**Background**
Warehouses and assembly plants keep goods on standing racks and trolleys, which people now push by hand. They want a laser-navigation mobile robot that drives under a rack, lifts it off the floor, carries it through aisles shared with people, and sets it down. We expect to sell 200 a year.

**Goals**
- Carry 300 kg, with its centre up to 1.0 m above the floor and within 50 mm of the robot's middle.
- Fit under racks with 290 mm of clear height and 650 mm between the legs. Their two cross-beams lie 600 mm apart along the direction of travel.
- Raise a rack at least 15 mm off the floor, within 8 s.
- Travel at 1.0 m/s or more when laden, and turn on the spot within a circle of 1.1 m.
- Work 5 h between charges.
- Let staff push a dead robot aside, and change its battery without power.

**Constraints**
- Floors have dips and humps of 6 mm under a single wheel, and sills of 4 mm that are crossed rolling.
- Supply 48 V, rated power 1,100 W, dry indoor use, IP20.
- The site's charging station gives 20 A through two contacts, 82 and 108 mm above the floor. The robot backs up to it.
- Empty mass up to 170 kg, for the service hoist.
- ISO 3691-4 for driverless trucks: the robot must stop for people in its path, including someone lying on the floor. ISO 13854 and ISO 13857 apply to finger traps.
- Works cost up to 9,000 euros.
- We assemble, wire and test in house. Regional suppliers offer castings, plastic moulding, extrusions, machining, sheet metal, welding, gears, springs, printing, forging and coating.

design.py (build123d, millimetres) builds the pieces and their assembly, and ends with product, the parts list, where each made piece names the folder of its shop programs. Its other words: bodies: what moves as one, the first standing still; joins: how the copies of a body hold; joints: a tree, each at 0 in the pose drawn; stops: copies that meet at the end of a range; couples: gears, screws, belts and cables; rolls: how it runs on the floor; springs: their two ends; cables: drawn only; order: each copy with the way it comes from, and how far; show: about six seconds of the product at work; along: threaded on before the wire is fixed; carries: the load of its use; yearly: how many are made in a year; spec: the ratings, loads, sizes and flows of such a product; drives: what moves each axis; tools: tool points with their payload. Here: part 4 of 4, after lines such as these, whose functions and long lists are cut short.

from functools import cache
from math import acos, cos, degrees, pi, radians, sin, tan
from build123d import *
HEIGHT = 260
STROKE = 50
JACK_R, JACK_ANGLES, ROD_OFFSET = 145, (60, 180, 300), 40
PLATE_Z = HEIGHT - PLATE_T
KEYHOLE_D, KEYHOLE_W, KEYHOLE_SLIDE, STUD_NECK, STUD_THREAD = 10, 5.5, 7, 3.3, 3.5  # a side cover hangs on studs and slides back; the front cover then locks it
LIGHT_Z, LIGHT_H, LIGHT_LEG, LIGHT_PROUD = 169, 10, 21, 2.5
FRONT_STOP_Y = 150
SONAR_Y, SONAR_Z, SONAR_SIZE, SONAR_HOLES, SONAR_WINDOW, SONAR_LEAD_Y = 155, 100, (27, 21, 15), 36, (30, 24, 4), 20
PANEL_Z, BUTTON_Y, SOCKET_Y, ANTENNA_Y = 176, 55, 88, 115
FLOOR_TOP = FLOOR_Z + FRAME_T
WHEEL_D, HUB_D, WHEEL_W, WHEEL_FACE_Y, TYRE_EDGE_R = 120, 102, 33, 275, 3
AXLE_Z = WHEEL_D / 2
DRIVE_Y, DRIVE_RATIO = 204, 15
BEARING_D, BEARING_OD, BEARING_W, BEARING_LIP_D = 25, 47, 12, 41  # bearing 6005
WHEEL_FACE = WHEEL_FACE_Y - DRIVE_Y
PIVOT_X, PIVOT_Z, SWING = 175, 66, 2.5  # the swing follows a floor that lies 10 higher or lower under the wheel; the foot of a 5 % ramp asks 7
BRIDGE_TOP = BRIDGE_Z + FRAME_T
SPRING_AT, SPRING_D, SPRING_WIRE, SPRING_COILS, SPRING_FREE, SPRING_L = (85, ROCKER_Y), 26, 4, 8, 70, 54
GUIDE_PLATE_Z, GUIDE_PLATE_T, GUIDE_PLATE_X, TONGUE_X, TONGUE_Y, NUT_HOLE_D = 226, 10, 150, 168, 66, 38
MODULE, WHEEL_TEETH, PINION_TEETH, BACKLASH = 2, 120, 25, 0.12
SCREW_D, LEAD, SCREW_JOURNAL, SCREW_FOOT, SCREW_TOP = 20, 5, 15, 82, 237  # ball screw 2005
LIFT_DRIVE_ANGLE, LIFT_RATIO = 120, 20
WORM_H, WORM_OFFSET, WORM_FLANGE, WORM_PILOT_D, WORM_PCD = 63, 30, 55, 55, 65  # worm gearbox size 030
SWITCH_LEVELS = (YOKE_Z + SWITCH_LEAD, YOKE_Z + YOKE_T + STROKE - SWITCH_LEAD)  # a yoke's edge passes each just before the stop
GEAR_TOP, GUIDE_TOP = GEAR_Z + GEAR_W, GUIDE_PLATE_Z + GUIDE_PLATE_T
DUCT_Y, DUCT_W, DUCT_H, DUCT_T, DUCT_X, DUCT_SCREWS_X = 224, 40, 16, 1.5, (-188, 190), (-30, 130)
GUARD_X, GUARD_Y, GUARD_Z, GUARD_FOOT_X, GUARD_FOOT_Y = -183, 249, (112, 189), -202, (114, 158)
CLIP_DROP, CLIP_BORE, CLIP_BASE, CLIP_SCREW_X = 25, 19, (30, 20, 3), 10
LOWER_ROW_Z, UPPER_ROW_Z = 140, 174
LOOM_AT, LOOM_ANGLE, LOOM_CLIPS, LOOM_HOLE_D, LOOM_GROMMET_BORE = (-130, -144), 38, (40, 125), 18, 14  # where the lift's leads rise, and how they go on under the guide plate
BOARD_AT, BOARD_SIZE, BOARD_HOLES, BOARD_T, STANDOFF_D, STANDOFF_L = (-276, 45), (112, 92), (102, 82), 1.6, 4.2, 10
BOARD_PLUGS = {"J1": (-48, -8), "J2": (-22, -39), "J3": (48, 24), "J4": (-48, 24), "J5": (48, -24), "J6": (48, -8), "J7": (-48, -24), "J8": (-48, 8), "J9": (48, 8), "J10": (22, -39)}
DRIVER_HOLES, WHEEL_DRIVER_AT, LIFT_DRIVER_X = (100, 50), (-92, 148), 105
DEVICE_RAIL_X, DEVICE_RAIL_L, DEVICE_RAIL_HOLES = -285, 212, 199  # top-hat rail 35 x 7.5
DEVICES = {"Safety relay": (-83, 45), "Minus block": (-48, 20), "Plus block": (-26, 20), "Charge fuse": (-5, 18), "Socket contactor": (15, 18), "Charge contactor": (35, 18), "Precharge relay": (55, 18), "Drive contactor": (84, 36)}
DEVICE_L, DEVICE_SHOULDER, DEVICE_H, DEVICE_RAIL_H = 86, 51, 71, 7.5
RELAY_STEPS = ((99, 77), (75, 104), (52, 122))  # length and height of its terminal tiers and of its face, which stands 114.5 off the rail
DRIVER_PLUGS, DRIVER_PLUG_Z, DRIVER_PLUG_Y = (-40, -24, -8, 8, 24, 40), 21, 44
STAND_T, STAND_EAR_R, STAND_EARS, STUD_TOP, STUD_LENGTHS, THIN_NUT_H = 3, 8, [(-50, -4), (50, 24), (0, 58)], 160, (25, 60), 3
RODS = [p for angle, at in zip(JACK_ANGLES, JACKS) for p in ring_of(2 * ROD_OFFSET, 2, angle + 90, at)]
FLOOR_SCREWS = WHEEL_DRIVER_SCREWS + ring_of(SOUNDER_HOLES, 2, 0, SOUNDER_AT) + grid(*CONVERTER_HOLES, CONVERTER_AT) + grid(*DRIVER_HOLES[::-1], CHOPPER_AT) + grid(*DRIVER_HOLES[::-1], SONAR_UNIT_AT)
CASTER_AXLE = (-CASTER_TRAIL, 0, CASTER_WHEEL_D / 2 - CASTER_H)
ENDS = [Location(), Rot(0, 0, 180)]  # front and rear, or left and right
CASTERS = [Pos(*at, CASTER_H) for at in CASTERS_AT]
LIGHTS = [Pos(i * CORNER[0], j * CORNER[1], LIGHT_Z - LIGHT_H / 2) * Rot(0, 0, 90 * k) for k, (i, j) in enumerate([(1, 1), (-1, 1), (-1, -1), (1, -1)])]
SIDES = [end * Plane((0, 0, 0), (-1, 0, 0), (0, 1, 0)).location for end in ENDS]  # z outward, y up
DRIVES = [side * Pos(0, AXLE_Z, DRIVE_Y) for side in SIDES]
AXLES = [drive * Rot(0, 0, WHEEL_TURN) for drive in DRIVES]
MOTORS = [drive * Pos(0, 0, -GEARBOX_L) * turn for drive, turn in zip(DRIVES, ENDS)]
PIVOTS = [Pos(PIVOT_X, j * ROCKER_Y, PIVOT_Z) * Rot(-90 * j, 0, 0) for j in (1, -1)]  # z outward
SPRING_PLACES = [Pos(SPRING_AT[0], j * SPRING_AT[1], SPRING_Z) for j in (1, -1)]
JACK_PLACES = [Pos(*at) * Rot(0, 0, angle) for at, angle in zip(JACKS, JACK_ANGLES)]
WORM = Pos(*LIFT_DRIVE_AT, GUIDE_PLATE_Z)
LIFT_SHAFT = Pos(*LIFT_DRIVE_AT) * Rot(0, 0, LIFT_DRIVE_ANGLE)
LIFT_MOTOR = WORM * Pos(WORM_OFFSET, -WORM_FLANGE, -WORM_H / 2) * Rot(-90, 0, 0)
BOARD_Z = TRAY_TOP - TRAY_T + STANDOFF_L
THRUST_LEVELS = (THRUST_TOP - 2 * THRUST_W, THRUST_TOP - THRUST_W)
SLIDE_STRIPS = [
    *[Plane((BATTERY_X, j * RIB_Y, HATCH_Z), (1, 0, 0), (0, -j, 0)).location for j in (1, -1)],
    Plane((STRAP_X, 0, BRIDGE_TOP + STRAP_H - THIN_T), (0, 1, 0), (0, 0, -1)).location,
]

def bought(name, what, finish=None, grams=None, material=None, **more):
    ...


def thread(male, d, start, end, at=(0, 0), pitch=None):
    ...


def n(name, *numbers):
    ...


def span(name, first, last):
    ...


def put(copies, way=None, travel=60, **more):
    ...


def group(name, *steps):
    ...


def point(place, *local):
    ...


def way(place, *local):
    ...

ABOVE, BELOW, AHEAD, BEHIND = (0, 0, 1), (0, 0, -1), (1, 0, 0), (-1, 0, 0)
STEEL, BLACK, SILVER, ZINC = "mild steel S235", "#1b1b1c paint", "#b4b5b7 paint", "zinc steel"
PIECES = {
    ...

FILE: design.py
    **bought("Front stand stud", "threaded stud DIN 976 M6 x 25", ZINC, 4, "steel", threads=[thread(True, 6, 0, -STUD_LENGTHS[0])]),
    **bought("Rear stand stud", "threaded stud DIN 976 M6 x 60", ZINC, 11, "steel", threads=[thread(True, 6, 0, -STUD_LENGTHS[1])]),
    **bought("Scanner screw", "ISO4762 M3x8"),
    **bought("Contact plate screw", "ISO10642 M4x20"),
    **bought("Contact screw", "ISO4762 M5x20"),
    **bought("Terminal screw", "ISO4762 M5x10"),
    **bought("Rail screw", "ISO10642 M3x6"),
    **bought("Cover screw", "ISO7380 M4x8"),
    **bought("Front cover screw", "ISO7380 M4x12"),
    **bought("Door screw", "ISO7380 M4x6", "blackened steel"),
    **bought("Deck screw", "ISO7380 M4x6", "blackened steel"),
    **bought("Hood screw", "ISO7380 M4x5", "blackened steel"),
    **bought("Flush screw", "ISO10642 M3x6", "blackened steel"),
    **bought("Plate screw", "ISO10642 M8x25", "blackened steel"),
}

# Lock nuts, set screws, studs, and the screws of casters, rockers, drives and lift go in with medium thread locker, which is not listed as a join
BODIES, JOINTS, STOPS, SPRINGS, COUPLES, JOINS, DRIVEN, ORDER = {"frame": n("Floor")}, [], [], [], [], [], [], []


def joint(name, kind, on, copies, at, axis, **more):
    BODIES[name] = copies
    JOINTS.append({"name": name, "type": kind, "on": on, "moves": name, "at": list(at), "axis": list(axis), **more})


def join(how, first, others):
    JOINS.extend([first, other, how] for other in others)


# The frame is MIG welded in stitches, and dressed flush under the covers; its tabs are plug welded. The rims are welded upside down on a table, flush with
# the walls' edges. The threads for lift, deck and lids are cut after welding, each pivot is reamed and tapped in line through its hole in the wall, and the coat comes last.
WALLS = ["Front wall-1", "Rear wall-1"]
join("weld", "Floor-1", n("Keel") + n("Bulkhead") + n("Front bulkhead") + [c for name in ("Side member", "Pivot cheek", "Rib", "Front rib", "Battery runner") for c in n(name, 1, 2)] + WALLS)
join("weld", WALLS[0], WALLS[1:])
join("weld", "Lift ledge-1", n("Front bulkhead") + n("Side member", 1, 2))
for k in (1, 2):
    join("weld", f"Side member-{k}", n("Bulkhead") + n("Front bulkhead") + n("Pivot pad", k))
    join("weld", f"Caster shelf-{k}", [f"Rib-{k}", "Bulkhead-1", WALLS[1]])
    join("weld", f"Rocker bridge-{k}", [f"Front rib-{k}", f"Side member-{k}", f"Pivot cheek-{k}", *WALLS])
    join("weld", WALLS[k - 1], n("Rim", k))
ORDER += [
    put(n("Floor")),
    put(n("Keel"), ABOVE),
    put(n("Bulkhead") + n("Front bulkhead"), ABOVE, 90),
    put(n("Side member", 1, 2) + n("Pivot cheek", 1, 2), ABOVE, 120),
    *[put(n("Pivot pad", k), way(pivot, 0, 0, -1), 20) for k, pivot in enumerate(PIVOTS, 1)],
    put(n("Rib", 1, 2) + n("Front rib", 1, 2) + n("Battery runner", 1, 2), ABOVE, 120),
    put(n("Caster shelf", 1, 2) + n("Lift ledge"), ABOVE),
    put(WALLS[:1], ABOVE, 180),
    put(WALLS[1:], ABOVE, 180),
    put(n("Rocker bridge", 1, 2), ABOVE, 70),
    put(n("Rim", 1, 2), ABOVE),
    put(span("Grommet", 1, 3), AHEAD, 20),
    *[put(n("Grommet", 3 + k), way(side, 0, 0, -1), 20) for k, side in enumerate(SIDES, 1)],
    put(span("Lead grommet", 1, 3), AHEAD, 20),
    put(n("Lead grommet", 4), BEHIND, 20),
]
join("snap", "Bulkhead-1", n("Grommet", 1, 2))
join("snap", "Front bulkhead-1", n("Grommet", 3))
join("snap", "Side member-1", n("Grommet", 4))
join("snap", "Side member-2", n("Grommet", 5))
join("snap", WALLS[0], span("Lead grommet", 1, 3))
join("snap", WALLS[1], n("Lead grommet", 4))


def caster_steps(k, on):
    joint(f"swivel {k}", "hinge", on, n("Caster fork", k), point(CASTERS[k - 1]), ABOVE)
    joint(f"caster {k}", "hinge", f"swivel {k}", n("Caster wheels", k), point(CASTERS[k - 1], *CASTER_AXLE), (0, 1, 0))
    return [put(n("Caster plate", k) + n("Caster fork", k) + n("Caster wheels", k), BELOW, 110), put(span("Caster screw", 4 * k - 3, 4 * k), BELOW, 100)]


ORDER += caster_steps(1, "frame") + caster_steps(3, "frame")
for k, (side, drive, carrier, caster) in enumerate(zip(("left", "right"), DRIVES, ("Mirrored carrier-1", "Carrier-1"), (4, 2)), 1):
    out, back, pair, rocker = way(drive), way(drive, 0, 0, -1), (2 * k - 1, 2 * k), f"{side} suspension"
    fixed = [f"{name}-{k}" for name in ("Gear case", "Wheel stator", "Wheel brake", "Wheel encoder")]
    gearbox_screws, wheel_screws = span("Gearbox screw", 4 * k - 3, 4 * k), span("Wheel screw", 3 * k - 2, 3 * k)
    nose = n("Caster pad", k) + n("Caster plate", caster) + span("Caster screw", 4 * caster - 3, 4 * caster)
    sprung = [f"{name}-{k}" for name in ("Preload screw", "Spring seat", "Rocker spring")]
    swinging = [carrier] + fixed + gearbox_screws + nose + sprung + [c for name in ("Pivot bush", "Axle bearing outer", "Outer spacer", "Caster pad screw") for c in n(name, *pair)]
    turning = [f"{name}-{k}" for name in ("Axle", "Inner spacer", "Lock nut", "Gear output", "Axle key", "Wheel dowel", "Wheel hub", "Tyre")] + n("Axle bearing inner", *pair) + wheel_screws
    joint(rocker, "hinge", "frame", swinging, point(PIVOTS[k - 1]), (0, 1, 0), range=[-SWING, SWING])
    joint(f"{side} wheel", "hinge", rocker, turning, point(drive, 0, 0, WHEEL_FACE - WHEEL_W / 2), (0, 1, 0))
    joint(f"{side} rotor", "hinge", rocker, n("Wheel rotor", k), point(MOTORS[k - 1]), (0, 1, 0))
    COUPLES.append({"follows": f"{side} rotor", "drive": f"{side} wheel", "ratio": DRIVE_RATIO, "between": [f"Wheel rotor-{k}", f"Gear output-{k}"], "unit": True})
    DRIVEN.append({"joint": f"{side} wheel", "by": [f"Wheel stator-{k}", f"Wheel rotor-{k}"], "rated": 18, "peak": 36, "speed": 1200, "brake": True})
    STOPS += [{"joint": rocker, "at": at, "between": [carrier, f"Rocker buffer-{i}"]} for at, i in zip((SWING, -SWING), pair)]
    SPRINGS.append({"copy": f"Rocker spring-{k}", "from": [rocker, point(SPRING_PLACES[k - 1])], "to": ["frame", point(SPRING_PLACES[k - 1], 0, 0, SPRING_L)]})
    join("overmould", f"Tyre-{k}", n("Wheel hub", k))
    join("glue", f"Axle-{k}", n("Gear output", k))  # a retaining compound that can be drawn off, so that the key has no play to hammer in
    join("press", carrier, n("Pivot bush", *pair))
    join("press", f"Axle-{k}", n("Wheel dowel", k))
    join("glue", f"Rocker bridge-{k}", n("Rocker buffer", *pair))
    ORDER += [
        group(f"{side} gearmotor", put(fixed + n("Gear output", k) + n("Wheel rotor", k)), put(n("Axle key", k), way(AXLES[k - 1], 1, 0, 0), 10)),
        group(
            f"{side} rocker",
            put([carrier]),
            put(n("Pivot bush", 2 * k - 1), out, 20),
            put(n("Pivot bush", 2 * k), back, 20),
            put(n("Axle bearing outer", 2 * k) + n("Axle bearing inner", 2 * k), back),
            put(n("Axle", k), out),
            put(n("Wheel dowel", k), out, 15),
            put(n("Outer spacer", 2 * k) + n("Inner spacer", k), back),
            put(n("Axle bearing outer", 2 * k - 1) + n("Axle bearing inner", 2 * k - 1), back),
            put(n("Lock nut", k), back, 30),
            put(n("Outer spacer", 2 * k - 1), back, 30),
            put([f"@{side} gearmotor"], back, 50),
            put(gearbox_screws, out),
            put(n("Caster pad", k), BELOW, 20),
            put(n("Caster pad screw", *pair), BELOW, 30),
            *caster_steps(caster, rocker),
            put(n("Preload screw", k), BELOW, 60),  # backed off until the pivot's bolt is tight, then run in flush; backed off again before the sleeve is drawn
            put(n("Spring seat", k), ABOVE),
            put(n("Rocker spring", k), ABOVE),
        ),
        put(n("Rocker buffer", *pair) + n("Spring seat", k + 2), BELOW, 120),
        put(n("Spring seat screw", k), BELOW, 120),
        put([f"@{side} rocker"], BELOW, 120),
        put(n("Pivot sleeve", k), out, 90),
        put(n("Pivot bolt", k), out, 100),
        group(f"{side} road wheel", put(n("Wheel hub", k)), put(n("Tyre", k), in_place="poured")),
        put([f"@{side} road wheel"], out),
        put(wheel_screws, out, 30),
    ]

ORDER += [
    put(n("Jack screw", 1, 2), ABOVE, 70),
    put(n("Servo driver", 1, 2) + n("Sounder") + n("Converter") + n("Brake chopper") + n("Sonar unit") + n("Device rail"), ABOVE, 180),
    put(span("Floor screw", 1, len(FLOOR_SCREWS)) + n("Device rail screw", 1, 2), ABOVE, 50),
    put(span("Cable tie", 3, 5), in_place="tied"),
    *[put(n(name), ABOVE, 170) for name in DEVICES],
    group(
        "dock",
        put(n("Contact plate")),
        put(n("Charging contact", 1, 2), BEHIND, 20),
        put(span("Contact screw", 1, 4) + n("Terminal post", 1, 2), AHEAD, 35),
        *[put(n(name, 1, 2), AHEAD, 20) for name in ("Cable lug", "Terminal washer", "Terminal screw")],
    ),
    put(["@dock"], BEHIND, 30),
    put(span("Contact plate screw", 1, 4), BEHIND, 30),
    put(span("Contact plate nut", 1, 4), AHEAD, 20),
]
join("tie", "Keel-1", span("Cable tie", 3, 5))
join("snap", "Device rail-1", [f"{name}-1" for name in DEVICES])

for k, light in enumerate(LIGHTS, 1):
    join("glue", f"Light lens-{k}", [f"Light strip-{k}", WALLS[k in (2, 3)]])
    ORDER += [put(n("Light lens", k), way(light, 0.707, 0.707, 0), 40), put(n("Light strip", k), BELOW, 20)]
ORDER += [put(n("Bumper rail", k), way(end, 1, 0, 0), 340) for k, end in enumerate(ENDS, 1)]
ORDER += [put(span("Rail screw", 6 * k - 5, 6 * k), way(side), 15) for k, side in enumerate(SIDES, 1)]
for k, end in enumerate(ENDS, 1):
    join("glue", f"Bumper rail-{k}", n("Bumper", k))
    ORDER.append(put(n("Bumper", k), way(end, 1, 0, 0), 340))
join("glue", "Cover ledge-1", n("Rear cover"))
join("glue", "Front ledge-1", n("Front cover"))
join("glue", "Front cover-1", n("Seam strip", 1, 2))
join("glue", WALLS[1], span("Cover pad", 1, 4))
join("press", "Cover ledge-1", span("Cover insert", 13, 16))
ORDER += [
    put(span("Cover pad", 1, 4), BEHIND, 20),
    group("rear cover", put(n("Rear cover")), put(n("Cover ledge"), ABOVE, 20), put(span("Cover insert", 13, 16), AHEAD, 15)),
    put(["@rear cover"], BEHIND, 80),
    *[put(span(name, 1, 4), path=[[30, 0, 0], [0, 0, 70]]) for name in ("Cover washer", "Cover screw")],
    put(n("Stop button") + n("Stop knob"), BEHIND),
    *[put(n("Push button", k) + n("Button cap", k), BEHIND) for k in (1, 2)],
    put(n("Key switch") + n("Key") + n("Key fob"), BEHIND),
    put(n("Charge socket") + n("Socket insert") + n("Dust cap"), BEHIND),
    put(n("Stop button nut") + span("Panel nut", 1, 4) + n("Antenna socket", 1, 2), AHEAD, 45),
    put(n("Antenna nut", 1, 2), BEHIND, 20),
    put(n("Antenna", 1, 2), BEHIND, 20),
    put(n("Breaker"), path=[[-42, 0, 0], [0, 0, 50]]),
    put(n("Breaker nut"), AHEAD, 20),
]

# The lift: the motor's pinion turns the gear wheel, and that turns the three screws together. Payload and plate weigh 3.3 kN, which asks 3.1 N m
# of the pinion and a third of the motor's rated torque; the driver limits the peak. From each switch the servo creeps the last 5 onto the buffers.
rising = n("Top plate") + n("Skirt") + span("Plate screw", 1, 6) + span("Lift rod", 1, 6) + span("Rod screw", 1, 6) + span("Lift buffer", 1, 6) + span("Yoke", 1, 3) + span("Ball nut", 1, 3) + span("Nut pad", 1, 3) + span("Nut screw", 1, 18)
joint("lift", "slide", "frame", rising, (0, 0, PLATE_Z), ABOVE, range=[0, STROKE])
joint("gear wheel", "hinge", "frame", n("Gear wheel") + n("Gear bearing outer") + n("Retainer") + span("Retainer screw", 1, 3), (0, 0, GEAR_TOP - BEARING_W / 2), ABOVE)
joint("motor pinion", "hinge", "frame", n("Motor pinion") + n("Worm output") + n("Parallel key", 4) + n("Set screw"), point(WORM, 0, 0, -WORM_H / 2), ABOVE)
joint("lift rotor", "hinge", "frame", n("Lift rotor"), point(LIFT_MOTOR), (0, 1, 0))
DRIVEN.append({"joint": "lift", "by": ["Lift stator-1", "Lift rotor-1"], "rated": 9000, "peak": 13000, "speed": 12.5, "brake": True})
STOPS += [{"joint": "lift", "at": 0, "between": ["Skirt-1", "Lift buffer-7"]}, {"joint": "lift", "at": STROKE, "between": ["Lift buffer-1", "Guide bush-1"]}]
join("press", "Lift base-1", n("Wheel pin"))
for k in range(1, len(RODS) + 1):
    join("glue", f"Yoke-{(k + 1) // 2}", n("Lift buffer", k))
    join("glue", f"Guide bush-{k}", n("Lift buffer", k + len(RODS)))
    join("snap", f"Guide bush-{k}", n("Circlip", k))
LIFT_STEPS = [
    put(n("Lift base")),
    put(n("Wheel pin"), BELOW),
    put(n("Inner spacer", 3), ABOVE),
    group("gear", put(n("Gear wheel")), put(n("Gear bearing outer") + n("Gear bearing inner"), ABOVE, 30), put(n("Retainer"), ABOVE, 20), put(span("Retainer screw", 1, 3), ABOVE, 20)),
    put(["@gear"], ABOVE),
    put(n("Lock nut", 3), ABOVE, 20),
    put(n("Switch bracket"), ABOVE, 20),
    put(n("Bracket screw", 1, 2), ABOVE, 20),
    put(n("Limit switch", 1, 2), (0, 1, 0)),
    put(n("Limit nut", 1, 2), (0, -1, 0), 40),
]
for k, jack in enumerate(JACK_PLACES, 1):
    pair = (2 * k - 1, 2 * k)
    joint(f"screw {k}", "hinge", "frame", n("Ball screw", k) + n("Screw pinion", k) + n("Screw lock nut", k) + n("Parallel key", k) + n("Thrust bearing inner", *pair), point(jack, 0, 0, THRUST_LEVELS[1]), ABOVE)
    COUPLES.append({"follows": f"screw {k}", "drive": "lift", "ratio": -360 / LEAD, "between": [f"Ball screw-{k}", f"Ball nut-{k}"], "unit": True})
    LIFT_STEPS += [
        group(f"cup {k}", put(n("Bearing cup", k)), *[put(n("Thrust bearing outer", i) + n("Thrust bearing inner", i), ABOVE, 40) for i in pair]),
        put([f"@cup {k}"], BELOW, 30),
        put(span("Cup screw", 4 * k - 3, 4 * k), BELOW, 30),
        group(
            f"jack {k}",
            put(n("Ball screw", k) + n("Ball nut", k)),
            put(n("Nut pad", k), ABOVE, 100),
            put(n("Yoke", k), ABOVE, 100),
            put(span("Nut screw", 6 * k - 5, 6 * k), BELOW, 70),
            put(n("Lift rod", *pair), ABOVE, 20),
            put(n("Rod screw", *pair), BELOW, 40),
            put(n("Lift buffer", *pair), ABOVE, 100),
            put(n("Parallel key", k), way(jack, 1, 0, 0), 10),
            put(n("Screw pinion", k), BELOW, 70),
        ),
        put([f"@jack {k}"], ABOVE, 80),
        put(n("Screw lock nut", k), BELOW, 20),
    ]
COUPLES += [
    {"follows": "gear wheel", "drive": "screw 2", "ratio": -PINION_TEETH / WHEEL_TEETH, "between": ["Gear wheel-1", "Screw pinion-2"]},
    *[{"follows": f"screw {k}", "drive": "gear wheel", "ratio": -WHEEL_TEETH / PINION_TEETH, "between": [f"Screw pinion-{k}", "Gear wheel-1"]} for k in (1, 3)],
    {"follows": "motor pinion", "drive": "gear wheel", "ratio": -WHEEL_TEETH / PINION_TEETH, "between": ["Motor pinion-1", "Gear wheel-1"]},
    {"follows": "lift rotor", "drive": "motor pinion", "ratio": LIFT_RATIO, "between": ["Lift rotor-1", "Worm output-1"], "unit": True},
]
LIFT_STEPS += [
    put(span("Column", 1, 4), ABOVE, 30),
    put(span("Column screw", 1, 4), BELOW, 30),
    group(
        "head",
        put(n("Guide plate")),
        *[group(f"bush {k}", put(n("Guide bush", k)), put(n("Bush ring", k), BELOW, 15)) for k in range(1, 7)],
        *[put([f"@bush {k}"], ABOVE, 30) for k in range(1, 7)],
        put(span("Circlip", 1, 6) + n("Cable clip", 1, 2), BELOW, 20),
        put(n("Clip screw", 1, 2), BELOW, 40),
        put([f"{name}-1" for name in ("Worm case", "Worm output", "Lift stator", "Lift rotor", "Lift brake", "Lift encoder")], BELOW, 20),
        put(span("Worm screw", 1, 4), ABOVE, 30),
        put(n("Parallel key", 4), way(LIFT_SHAFT, 1, 0, 0), 10),
        put(n("Motor pinion"), BELOW, 50),
        put(n("Set screw"), way(LIFT_SHAFT, -1, 0, 0), 15),
        put(n("Servo driver", 3), BELOW, 20),
        put(span("Lift driver screw", 1, 4), BELOW, 40),
    ),
    put(["@head"], ABOVE, 140),
    put(span("Lift buffer", 7, 12), ABOVE, 20),
    put(span("Column screw", 5, 8), ABOVE, 30),
]
ORDER += [group("lift unit", *LIFT_STEPS), put(["@lift unit"], ABOVE, 130), put(span("Base screw", 1, 8), ABOVE, 30)]

for k, stud in enumerate(("Front stand stud", "Rear stand stud"), 1):
    ORDER += [
        put(span(stud, 1, 3), ABOVE, 100),
        put(span("Levelling nut", 3 * k - 2, 3 * k), ABOVE, 60),
        group(f"scanner {k}", put(n("Scanner stand", k)), put(n("Laser scanner", k), ABOVE, 20), put(span("Scanner screw", 4 * k - 3, 4 * k), BELOW, 20)),
        put([f"@scanner {k}"], ABOVE, 100),
        put(span("Levelling nut", 3 * k + 4, 3 * k + 6), ABOVE, 60),
    ]
    join("tie", f"Rocker bridge-{k}", n("Cable tie", k))
    join("snap", f"Cable duct-{k}", n("Duct lid", k))
    join("press", f"Side cover-{k}", span("Cover insert", 6 * k - 5, 6 * k))
    join("glue", f"Side cover-{k}", n("Wheel guard", k))
join("snap", "Lift guard-1", n("Guard grommet"))
join("press", "Tray-1", span("Standoff", 1, 4) + span("Clinch nut", 1, 4))
join("weld", "Hood-1", n("Hood", 2))
join("snap", "Front lid-1", n("Hole plug", 1, 2))
for k, piece in enumerate(("Front rib-1", "Front rib-2", "Battery strap-1"), 1):
    join("glue", piece, n("Slide strip", k))
for k, piece in enumerate(("Front bulkhead-1", "Battery door-1"), 1):
    join("glue", piece, n("Bay pad", k))
ORDER += [
    put(n("Stop button", 2) + n("Stop knob", 2), AHEAD),
    put(n("Stop button nut", 2), BEHIND, 40),
    put(n("Radio") + n("Fuse"), ABOVE, 100),
    put(span("Unit screw", 5, 10), ABOVE, 40),
    put(span("Tray post", 1, 4), ABOVE, 20),
    group(
        "electronics",
        put(n("Tray")),
        put(span("Standoff", 1, 4) + span("Clinch nut", 1, 4), BELOW, 20),
        put(n("Controller") + n("IO board"), ABOVE, 20),
        put(span("Unit screw", 1, 4) + span("Board screw", 1, 4), ABOVE, 40),
    ),
    put(["@electronics"], ABOVE, 90),
    put(span("Tray screw", 1, 4), ABOVE, 20),
    group("guard", put(n("Lift guard")), put(n("Guard grommet") + span("Cable clip", 3, 7), BEHIND, 20), put(span("Clip screw", 3, 7), BEHIND, 40)),
    put(["@guard"], ABOVE, 100),
    put(span("Guard screw", 1, 4), ABOVE, 100),
    put(n("Cable duct", 1, 2), path=[[10, 0, 0], [0, 0, 70]]),
    put(span("Duct screw", 1, 4), ABOVE, 30),
    put(n("Duct lid", 1, 2), ABOVE, 60),
    put(n("Bay pad", 1), AHEAD, 20),
    *[put(n("Slide strip", k), way(SLIDE_STRIPS[k - 1]), 20) for k in (1, 2)],
    group("strap", put(n("Battery strap")), put(n("Slide strip", 3), BELOW, 60)),
    put(["@strap"], ABOVE, 70),
    put(n("Strap screw", 1, 2), ABOVE, 70),
    put(n("Cable tie", 1, 2), in_place="tied"),
    put(n("Deck"), ABOVE, 70),
    put(n("Front lid") + n("Deck lid"), ABOVE, 70),
    put(span("Deck screw", 1, 10) + span("Flush screw", 1, 8) + n("Hole plug", 1, 2), ABOVE, 20),
    group("hood", put(n("Hood", 1)), put(n("Hood", 2), ABOVE)),
    put(["@hood"], ABOVE, 70),
    *[put(n("Hood screw", k), way(side), 20) for k, side in enumerate(SIDES, 1)],
    put(n("Skirt"), ABOVE, 100),
    put(n("Top plate"), ABOVE, 30),
    put(span("Plate screw", 1, 6), ABOVE, 40),
]
for k, side in enumerate(SIDES, 1):
    ORDER += [
        group(f"side cover {k}", put(n("Side cover", k)), put(n("Wheel guard", k), way(side), 20), *[put(span(name, 6 * k - 5, 6 * k), way(side, 0, 0, -1), 15) for name in ("Cover insert", "Cover stud")]),
        put([f"@side cover {k}"], path=[[KEYHOLE_SLIDE, 0, 0], way(side, 0, 0, 30)]),
    ]
ORDER += [
    put(n("Sonar", 1, 2), AHEAD, 20),
    put(span("Sonar screw", 1, 4), AHEAD, 20),
    # The battery goes in last, and comes out the same way, with the plate down and no power.
    put(n("Battery"), AHEAD, 230),
    group("door", put(n("Battery door")), put(n("Bay pad", 2), BEHIND, 20)),
    put(["@door"], path=[[6, 0, 0], [0, 0, 8], [40, 0, 0]]),
    put(span("Door screw", 1, 4) + span("Cover post", 1, 4), AHEAD, 30),
    group("front cover", put(n("Front cover")), put(n("Front ledge"), ABOVE, 20), put(n("Seam strip", 1, 2), BEHIND, 10)),
    put(["@front cover"], AHEAD, 80),
    put(span("Cover washer", 5, 8), AHEAD, 20),
    put(span("Front cover screw", 1, 4), AHEAD, 20),
]


def cable(d, colour, *corners, start="frame"):
    """A lead laid straight from corner to corner, bent at a little over three diameters; it starts on that body and ends on the frame."""
    corners = [Vector(c) for c in corners]
    runs = [(b - a).normalized() for a, b in zip(corners, corners[1:])]
    through = [(corners[0], runs[0])]
    for corner, before, after in zip(corners[1:], runs, runs[1:]):
        lead = 3.1 * d * tan(radians(before.get_angle(after)) / 2)
        through += [(corner - before * lead, before), (corner + after * lead, after)]
    through.append((corners[-1], runs[-1]))
    through = [p for p, q in zip(through, [None, *through]) if q is None or (p[0] - q[0]).length > 0.5]
    bodies = [start if k == 0 else "frame" for k in range(len(through))]
    return {"d": d, "finish": f"{colour} rubber", "through": [[body, [round(v, 2) for v in at], [round(v, 3) for v in heading]] for body, (at, heading) in zip(bodies, through)]}


def from_board(plug, level, *corners):
    x, y = BOARD_AT[0] + BOARD_PLUGS[plug][0], BOARD_AT[1] + BOARD_PLUGS[plug][1]
    return (x, y, BOARD_Z + BOARD_T), (x, y, level), *corners


def in_duct(y, forward=False):
    """A lead's way through a duct, and 10 beyond each end."""
    return [(x, y, BRIDGE_TOP + DUCT_H / 2) for x in (DUCT_X[1] + 10, DUCT_X[0] - 10)][:: -1 if forward else 1]


def in_row(z, dx, dz, *ys):
    """Points behind the guard, so far from the middle of a row of clips."""
    return [(ROW_X + dx, y, z + dz) for y in ys]


def to_lift(start_y, dx, dz, onward=None):
    """A lead's corners in the lift's loom: along the lower row, through the guard, up beside a column, and so far on under the guide plate."""
    x, y = LOOM_AT
    top, ahead = Vector(x - dz, y + dx, GUIDE_PLATE_Z - CLIP_DROP), Vector(1, 0, 0).rotate(Axis.Z, LOOM_ANGLE)
    corners = [*in_row(LOWER_ROW_Z, dx, dz, start_y, y + dx), (top.X, top.Y, LOWER_ROW_Z + dz)]
    if onward:
        top += Vector(0, 0, -(top - Vector(x, y, top.Z)).dot(ahead))
        corners += [tuple(top), tuple(top + ahead * onward)]
    return corners


# Supply rails
#   48 V, battery, 28 A rated and 50 A for seconds: 10 mm2 through the breaker (32 A, the main switch, outside on the front wall) and the fuse (40 A) to the blocks.
#   48 V switched, drive contactor (63 A): 2 x 2.5 mm2 silicone wire, good for 32 A, to the brake chopper and to each of the three servo drivers (10 A rated and
#     20 A peak for a wheel, 6 A and 9 A for the lift). The precharge relay fills the drivers' capacitors with 2.3 A for 0.3 s before the contactor closes.
#   48 V charging, 20 A, 4 mm2, through the charge fuse (25 A): the brass contacts by the charge contactor, which the I/O board closes once docked, and the panel socket by
#     the socket contactor, which the charger's own 24 V pilot closes. Both are dead otherwise.
#   24 V, converter, 3.4 A of 4, from the plus block's fused way, switched on by the key: safety relay (with both scanners and the ultrasonic unit), I/O board, and
#     controller (with the radio and, by a second pair in each CAN lead, the drivers' logic).
#   24 V switched, safety relay, 0.9 A: the three brakes, by way of the drivers' brake outputs.
#   5 V, regulator on the I/O board, 30 mA: its microcontroller and RS485 driver.
# Each motor has three leads to its own driver: phases, 24 V brake and encoder. The drivers and the battery talk CAN to the controller.
# Both stop buttons, bumpers, reset and the safety outputs of scanners and ultrasonic unit end at the safety relay; the controller has no part in a stop. The relay's lead
# to each driver carries quick stop, both STO channels and the brake's supply, and brings back the encoder's speed, by which the relay picks the fields.
# The relay feeds two poles of the charging socket, and watches the 8.2 kohm across them. Any plug bridges them, whether its charger is on or not; a bridge or a broken
# wire bars travel. Backward, where nothing looks under the scanners' plane, the robot only docks, and the relay holds it to 0.3 m/s.
# In every stop from forward travel the motors brake at 1.5 m/s2 (0.53 m from full speed with 450 kg; the 355 J go to the battery, or at 850 W to the chopper). At standstill,
# or at once if the speed does not fall, the relay opens STO and cuts the brakes' supply. Stop buttons and bumpers then drop the drive contactor too, whose mirror contact
# is checked at the reset. While the release button is held, the relay keeps STO open and has both wheel brakes lifted; with no power at all, the jack screws free the wheels.
# The I/O board reads both limit switches and the relay's two signal contacts (stopped, plugged in), and switches lights, sounder and the charge contactor's coil.
# A lead of several cores is drawn as one, and ferrules and the plugs on the leads are left out
REAR_END, FRONT_END, DEVICE_TOP = DEVICE_RAIL_X - DEVICE_L / 2, DEVICE_RAIL_X + DEVICE_L / 2, FLOOR_TOP + DEVICE_SHOULDER
RELAY_REAR, RELAY_FRONT = DEVICE_RAIL_X - RELAY_STEPS[0][0] / 2, DEVICE_RAIL_X + RELAY_STEPS[0][0] / 2
ROW_X = GUARD_X - CLIP_DROP
CABLES = [
    cable(7, "red", (358, -93, 152), (358, -118, 152), (312, -118, 152), (312, -157, 176), (341, -157, 176)),  # battery to breaker
    cable(7, "red", (341, -187, 176), (328, -187, 176), (302, -200, 156), (288, -200, 156)),  # breaker to fuse
    cable(7, "red", (236, -200, 156), (224, -200, 156), in_duct(-215)[0], (ROW_X + 3.6, -215, 148), *in_row(UPPER_ROW_Z, 3.6, -3.5, -150, -26), (-257, -26, 170.5), (-257, -26, DEVICE_TOP)),  # fuse to plus block
    cable(7, "black", (372, -93, 152), (372, -190, 152), (346, -236, 144), (228, -236, 144), in_duct(-223)[0], (ROW_X - 3.6, -223, 148), *in_row(UPPER_ROW_Z, -3.6, -3.5, -150, -48), (-257, -48, 170.5), (-257, -48, DEVICE_TOP)),  # battery to minus block
    cable(7, "orange", (FRONT_END, 80, 52), (-132, 80, 52), (-132, 104, 52)),  # drive contactor to left driver
    cable(7, "orange", (FRONT_END, 72, 52), (-198, 72, 52), (-198, -80, 52), (-132, -80, 52), (-132, -104, 52)),  # drive contactor to right driver
    cable(6, "orange", (FRONT_END, 70, 68), (-214, 70, 68), (-214, -28, 68), (-170, -28, 68), (-146, -6.5, 68), (160, -6.5, 68), (160, -46, 52), (138, -46, 52)),  # drive contactor to brake chopper
    cable(6, "orange", (FRONT_END, 78, 77), (-198, 78, 77), (-198, 78, 136.5), *to_lift(40, 0, -3.5, 178), (42, -8, 205), (61, -8, 205)),  # drive contactor to lift driver
    cable(4, "yellow", (401, 0, 39), (250, 0, 39), (212, 28, 48), (176, 28, 48), (176, 28, 79), (150, -3, 77), (-112, -3, 77), (-112, -64, 77), (RELAY_FRONT, -64, 77)),  # front bumper to safety relay
    cable(4, "yellow", (-401, 0, 39), (-360, 0, 39), (-360, -64, 39), (RELAY_REAR, -64, 39)),  # rear bumper to safety relay
    *[cable(3, "black", (396, j * SONAR_Y, 89.5), (396, j * SONAR_Y, 39), (396, j * SONAR_LEAD_Y, 39), (350, j * SONAR_LEAD_Y, 39), (330, j * SONAR_LEAD_Y, 48), (260, y - 10, 48), (182, y - 10, 48), (160, y, 52), (138, y, 52)) for j, y in ((1, 68), (-1, 52))],  # transducers to ultrasonic unit
    cable(4, "yellow", (138, 36, 52), (152, 36, 52), (152, 12, 80), (138, 1, 77), (-116, 1, 77), (-116, -60, 77), (-216, -60, 77), (-226, -64, 81), (RELAY_FRONT, -64, 81)),  # ultrasonic unit's supply and safety outputs
    cable(4, "red", (REAR_END, 36, 78), (-377, 36, 78), (-377, 36, 108), (-377, 18, 108)),  # charge contactor to upper contact
    cable(4, "black", (REAR_END, -42, 68), (-377, -42, 68), (-377, -28, 82), (-377, -18, 82)),  # minus block to lower contact
    cable(6, "red", (REAR_END, -20, 72), (-358, -20, 72), (-358, 70, 72), (REAR_END, 70, 72)),  # plus block to drive contactor
    cable(6, "black", (REAR_END, -42, 46), (-358, -42, 46), (-358, 70, 46), (REAR_END, 70, 46)),  # minus block to drive contactor
    cable(4, "red", (REAR_END, -32, 40), (-350, -32, 40), (-350, -4, 40), (REAR_END, -4, 40)),  # plus block to charge fuse
    cable(4, "red", (-258, 0, DEVICE_TOP), (-258, 0, 104), (-258, 30, 104), (-258, 30, DEVICE_TOP)),  # charge fuse to charge contactor
    cable(4, "red", (-252, -10, DEVICE_TOP), (-252, -10, 104), (-252, 18, 104), (-252, 18, DEVICE_TOP)),  # charge fuse to socket contactor
    cable(4, "red", (-366, 92, 174), (-344, 92, 174), (-344, 20, 174), (-358, 20, 160), (-358, 20, 78), (REAR_END, 20, 78)),  # socket to socket contactor
    cable(4, "black", (-366, 84, 174), (-346, 84, 174), (-346, 84, 126), (-346, -42, 126), (-324, -42, 104), (-324, -42, DEVICE_TOP)),  # socket to minus block
    cable(3, "grey", (-366, 88, 180), (-352, 88, 180), (-352, 16, 180), (-352, 16, 78), (REAR_END, 16, 78)),  # socket's pilot to the socket contactor's coil
    cable(3, "yellow", (-366, 88, 170), (-354, 88, 170), (-340, 76, 150), (-340, -93, 150), (-318, -93, 150), (-318, -93, 135)),  # socket's bridged poles to safety relay
    cable(3, "orange", (REAR_END, 50, 38), (-346, 50, 38), (-346, 70, 38), (REAR_END, 70, 38)),  # precharge relay to drive contactor's inputs
    cable(3, "orange", (-258, 50, DEVICE_TOP), (-258, 50, 100), (-258, 70, 100), (-258, 70, DEVICE_TOP)),  # precharge relay to drive contactor's outputs
    cable(4, "yellow", (RELAY_FRONT, -88, 72), (-88, -88, 72), (-68, -88, 52), (-68, -104, 52)),  # safety relay to right driver
    cable(4, "yellow", (RELAY_FRONT, -64, 56), (-222, -64, 56), (-222, 0, 56), (-222, 64, 60), (-150, 64, 60), (-130, 64, 72), (-68, 64, 72), (-68, 88, 52), (-68, 104, 52)),  # safety relay to left driver
    cable(4, "yellow", (-241, -82, 108), (-241, -82, 141), *to_lift(-82, -4, 1, 164), (14, -40, 210), (40, -24, 205), (61, -24, 205)),  # safety relay to lift driver
    cable(4, "purple", (-218, 153, 142), (-204, 153, 142), (-204, 120, 149), *to_lift(40, 4, 1, 135), (-2, -62, 207), (44, -40, 205), (61, -40, 205)),  # CAN to lift driver
    cable(4, "purple", (-218, 134, 142), (-205, 134, 142), (-204, 116, 130), (-204, 50, 130), *in_row(LOWER_ROW_Z, 5.5, -4.5, 28, -82), (-202.5, -82, 66), (-72, -82, 66), (-52, -82, 52), (-52, -104, 52)),  # CAN to right driver
    cable(4, "purple", (-218, 172, 142), (-199, 172, 142), (-199, 146, 116), (-199, 87, 116), (-199, 87, 80), (-52, 87, 80), (-52, 87, 52), (-52, 104, 52)),  # CAN to left driver
    cable(4, "purple", (-218, 210, 142), (-212, 210, 142), in_duct(210)[1], (210, 210, 148), (210, 150, 144), (365, 150, 144), (365, 112, 144), (365, 104, 152), (365, 93, 152)),  # CAN to battery
    cable(5, "yellow", (282.6, 175.7, 160), (272, 170, 160), (226, 170, 160), (226, 222, 148), (ROW_X - 4, 222, 148), *in_row(UPPER_ROW_Z, -4, -3.5, 170, 4), (-241, -44, 156), (-241, -74, 156), (-241, -74, 108)),  # front scanner to safety relay
    cable(5, "green", (273.2, 193.4, 160), (263, 188, 160), (233, 188, 160), (233, 229, 148), in_duct(229)[1], (-212, 229, 142), (-218, 229, 142)),  # front scanner's Ethernet
    cable(5, "yellow", (-282.6, -175.7, 160), (-272, -170, 160), (-244, -170, 160), (-244, -102, 160), (-244, -102, 108)),  # rear scanner to safety relay
    cable(5, "green", (-273.2, -193.4, 160), (-263, -188, 160), (-240, -182, 184), (-207, -172, 184), *in_row(UPPER_ROW_Z, 3, 4, -135, 150), (-199, 191, 142), (-218, 191, 142)),  # rear scanner's Ethernet
    cable(4, "yellow", (-352, 0, PANEL_Z), (-318, 0, PANEL_Z), (-318, -64, PANEL_Z), (-318, -64, 135)),  # rear stop button to safety relay
    cable(4, "yellow", (352, FRONT_STOP_Y, PANEL_Z), (330, FRONT_STOP_Y, PANEL_Z), (300, 146, 150), (264, 156, 144), (216, 156, 144), (216, 216, 148), (ROW_X + 1, 216, 148), *in_row(UPPER_ROW_Z, 1, -5.5, 170, 0), (-238, -48, 150), (-238, -65, 150), (-238, -65, 108)),  # front stop button to safety relay
    cable(3, "grey", (-358, 55, PANEL_Z), (-350, 55, PANEL_Z), (-340, 55, 186), (-320, 35, 186), (-320, -69, 186), (-320, -69, 135)),  # reset button to safety relay
    cable(3, "grey", (-358, -55, PANEL_Z), (-328, -55, PANEL_Z), (-314, -69, PANEL_Z), (-314, -69, 135)),  # brake-release button to safety relay
    cable(3, "grey", (RELAY_REAR, -64, 52), (-354, -64, 52), (-354, 70, 52), (REAR_END, 70, 52)),  # safety relay to drive contactor's coil and mirror contact
    cable(3, "grey", (RELAY_REAR, -64, 56), (-352, -64, 56), (-352, 50, 56), (REAR_END, 50, 56)),  # safety relay to precharge relay's coil
    cable(3, "grey", (REAR_END, 10, 60), (-352, 10, 60), (-352, -64, 60), (RELAY_REAR, -64, 60)),  # socket contactor's auxiliary contact to safety relay
    cable(4, "grey", (RELAY_REAR, -64, 104), (-364, -64, 104), (-364, -64, 142), (-364, 152, 142), (-334, 152, 142)),  # safety relay to controller
    cable(3, "red", (FRONT_END, -32, 60), (-145, -32, 60), (-145, -222, 60), (-145, -222, 86), (-126, -222, 86), (-126, -222, 72)),  # plus block to converter
    cable(3, "black", (FRONT_END, -46, 68), (-124, -46, 68), (-124, -202, 68), (-106, -202, 86), (-106, -222, 86), (-106, -222, 72)),  # minus block to converter
    cable(3, "grey", (-358, -88, PANEL_Z), (-226, -88, PANEL_Z), (-226, -88, 83), (-86, -88, 83), (-86, -222, 83), (-86, -222, 72)),  # key switch to converter
    cable(4, "grey", (-126, -250, 72), (-126, -250, 92), (-132, -218, 92), (-132, -202, 74), (-132, -94, 74), (RELAY_FRONT, -94, 74)),  # 24 V to safety relay
    cable(4, "grey", (-106, -250, 72), (-106, -250, 92), (-98, -218, 92), (-98, -202, 80), (-98, -72, 80), (ROW_X - 5.5, -72, 80), *in_row(LOWER_ROW_Z, -5.5, -4.5, -72, 40), (-203, 115, 142), (-218, 115, 142)),  # 24 V to controller
    cable(3, "grey", *from_board("J1", 164, (-324, -10, 164), (-222, -10, 164), (-222, -10, 100), (-222, -42, 82), (-80, -42, 82), (-80, -202, 80), (-80, -218, 92), (-86, -250, 92), (-86, -250, 72))),  # 24 V to I/O board
    cable(3, "grey", *from_board("J2", 174, (-298, 118, 174), (-276, 118, 174), (-276, 118, 161))),  # RS485 to controller
    cable(3, "grey", *from_board("J5", 156, (-222, 0, 156), *to_lift(-20, 1.6, 4.5), (-134.5, -142.4, SWITCH_LEVELS[1]), (-JACK_R, -116, SWITCH_LEVELS[1]), (-JACK_R, -102, SWITCH_LEVELS[1]))),  # upper limit switch
    cable(3, "grey", *from_board("J6", 160, (-222, -6, 160), *to_lift(-26, -1.6, 4.5)[:2], (-JACK_R, -145.6, 144.5), (-JACK_R, -122, SWITCH_LEVELS[0]), (-JACK_R, -102, SWITCH_LEVELS[0]))),  # lower limit switch
    cable(3, "grey", *from_board("J7", 158, (-324, -41, 158), (-314, -51, 158), (-314, -63, 146), (-314, -63, 135))),  # safety relay's signal contact: stopped
    cable(3, "grey", *from_board("J8", 156, (-332, 33, 156), (-332, -70, 156), (-318, -86, 156), (-318, -86, 135))),  # safety relay's signal contact: plugged in
    cable(3, "grey", *from_board("J9", 156, (-198, 53, 156), (-198, 53, 80), (-106, 53, 80), (-106, 87, 86), (-106, 180, 78), (-106, 237, 78), (-106, 237, 61))),  # sounder
    cable(3, "grey", *from_board("J10", 158, (-254, -14, 158), (-254, -14, 108), (-254, 30, 108), (-254, 30, DEVICE_TOP))),  # charge contactor's coil
    cable(4, "white", *from_board("J3", 154, (-242, 69, LIGHT_Z), (-242, 113, LIGHT_Z), (-380, 113, LIGHT_Z), (-380, 203, LIGHT_Z))),  # rear left light
    cable(4, "white", *from_board("J4", LIGHT_Z, (-324, -165, LIGHT_Z), (-380, -165, LIGHT_Z), (-380, -203, LIGHT_Z))),  # rear right light
    *[cable(4, "white", (-317, j * 266.5, LIGHT_Z), (-250, j * 266.5, LIGHT_Z), *in_duct(j * 238, forward=True), (250, j * 266.5, LIGHT_Z), (317, j * 266.5, LIGHT_Z)) for j in (1, -1)],  # on to the front lights
    cable(4, "green", (-219, -205, 134), (-219, -205, 178), *in_row(UPPER_ROW_Z, -2.5, 4, -150, 173), (-353, 173, 178), (-353, 197, 142), (-334, 197, 142)),  # radio
    cable(3, "black", (-373, 115, PANEL_Z), (-327, 115, PANEL_Z), (-317, 115, 186), (-232, 30, 186), (-232, -205, 190), (-232, -205, 134)),  # left antenna
    cable(3, "black", (-373, -115, PANEL_Z), (-245, -115, PANEL_Z), (-245, -205, 186), (-245, -205, 134)),  # right antenna
    cable(6, "orange", (-8.5, 24.6, 194.5), (8, 24.6, 194.5), (44, 40, 205), (61, 40, 205)),  # lift motor
    cable(4, "grey", (-8.5, -0.4, 194.5), (8, -0.4, 194.5), (44, 24, 205), (61, 24, 205)),  # lift brake
    cable(5, "green", (-8.5, -23.4, 194.5), (8, -23.4, 194.5), (44, 8, 205), (61, 8, 205)),  # lift encoder
]
for side, j in (("left", 1), ("right", -1)):  # phases, brake and encoder of each motor, which rises and falls 8 with its rocker
    for (d, colour, gland), plug in zip(((6, "orange", 74), (4, "grey", 49), (5, "green", 26)), DRIVER_PLUGS[3:0:-1]):
        x, y, z = WHEEL_DRIVER_AT[0] + plug, WHEEL_DRIVER_AT[1] - DRIVER_PLUG_Y, FLOOR_TOP + DRIVER_PLUG_Z
        CABLES.append(cable(d, colour, (-34, j * gland, AXLE_Z), (x, j * gland, z), (x, j * y, z), start=f"{side} suspension"))

product = {
    "name": "Laser-guided lifting mobile robot, 300 kg",
    "yearly": 200,
    "pieces": PIECES,
    "bodies": BODIES,
    "joins": JOINS,
    "joints": JOINTS,
    "stops": STOPS,
    "springs": SPRINGS,
    "couples": COUPLES,
    "drives": DRIVEN,
    "tools": [{"on": "Top plate-1", "at": [0, 0, HEIGHT], "payload_kg": 300}],
    "carries": [{"on": ["Top plate-1"], "newtons": 2950}],
    "rolls": {"along": [1, 0, 0], "wheels": [["left wheel", "Tyre-1"], ["right wheel", "Tyre-2"], *[[f"caster {k}", f"Caster wheels-{k}"] for k in range(1, 5)]]},
    "cables": CABLES,
    "order": ORDER,
    "show": [
        {"light": True, "move": {"roll": 300}, "seconds": 1.5},
        {"move": {"lift": STROKE}, "seconds": 1.5},
        {"move": {"roll": 600}, "seconds": 1.5},
        {"move": {"lift": 0}, "seconds": 1.5},
    ],
    "spec": {"grams": 150000, "size": [None, 572, HEIGHT], "volts": 48, "watts": 1100, "ip": 20},
}
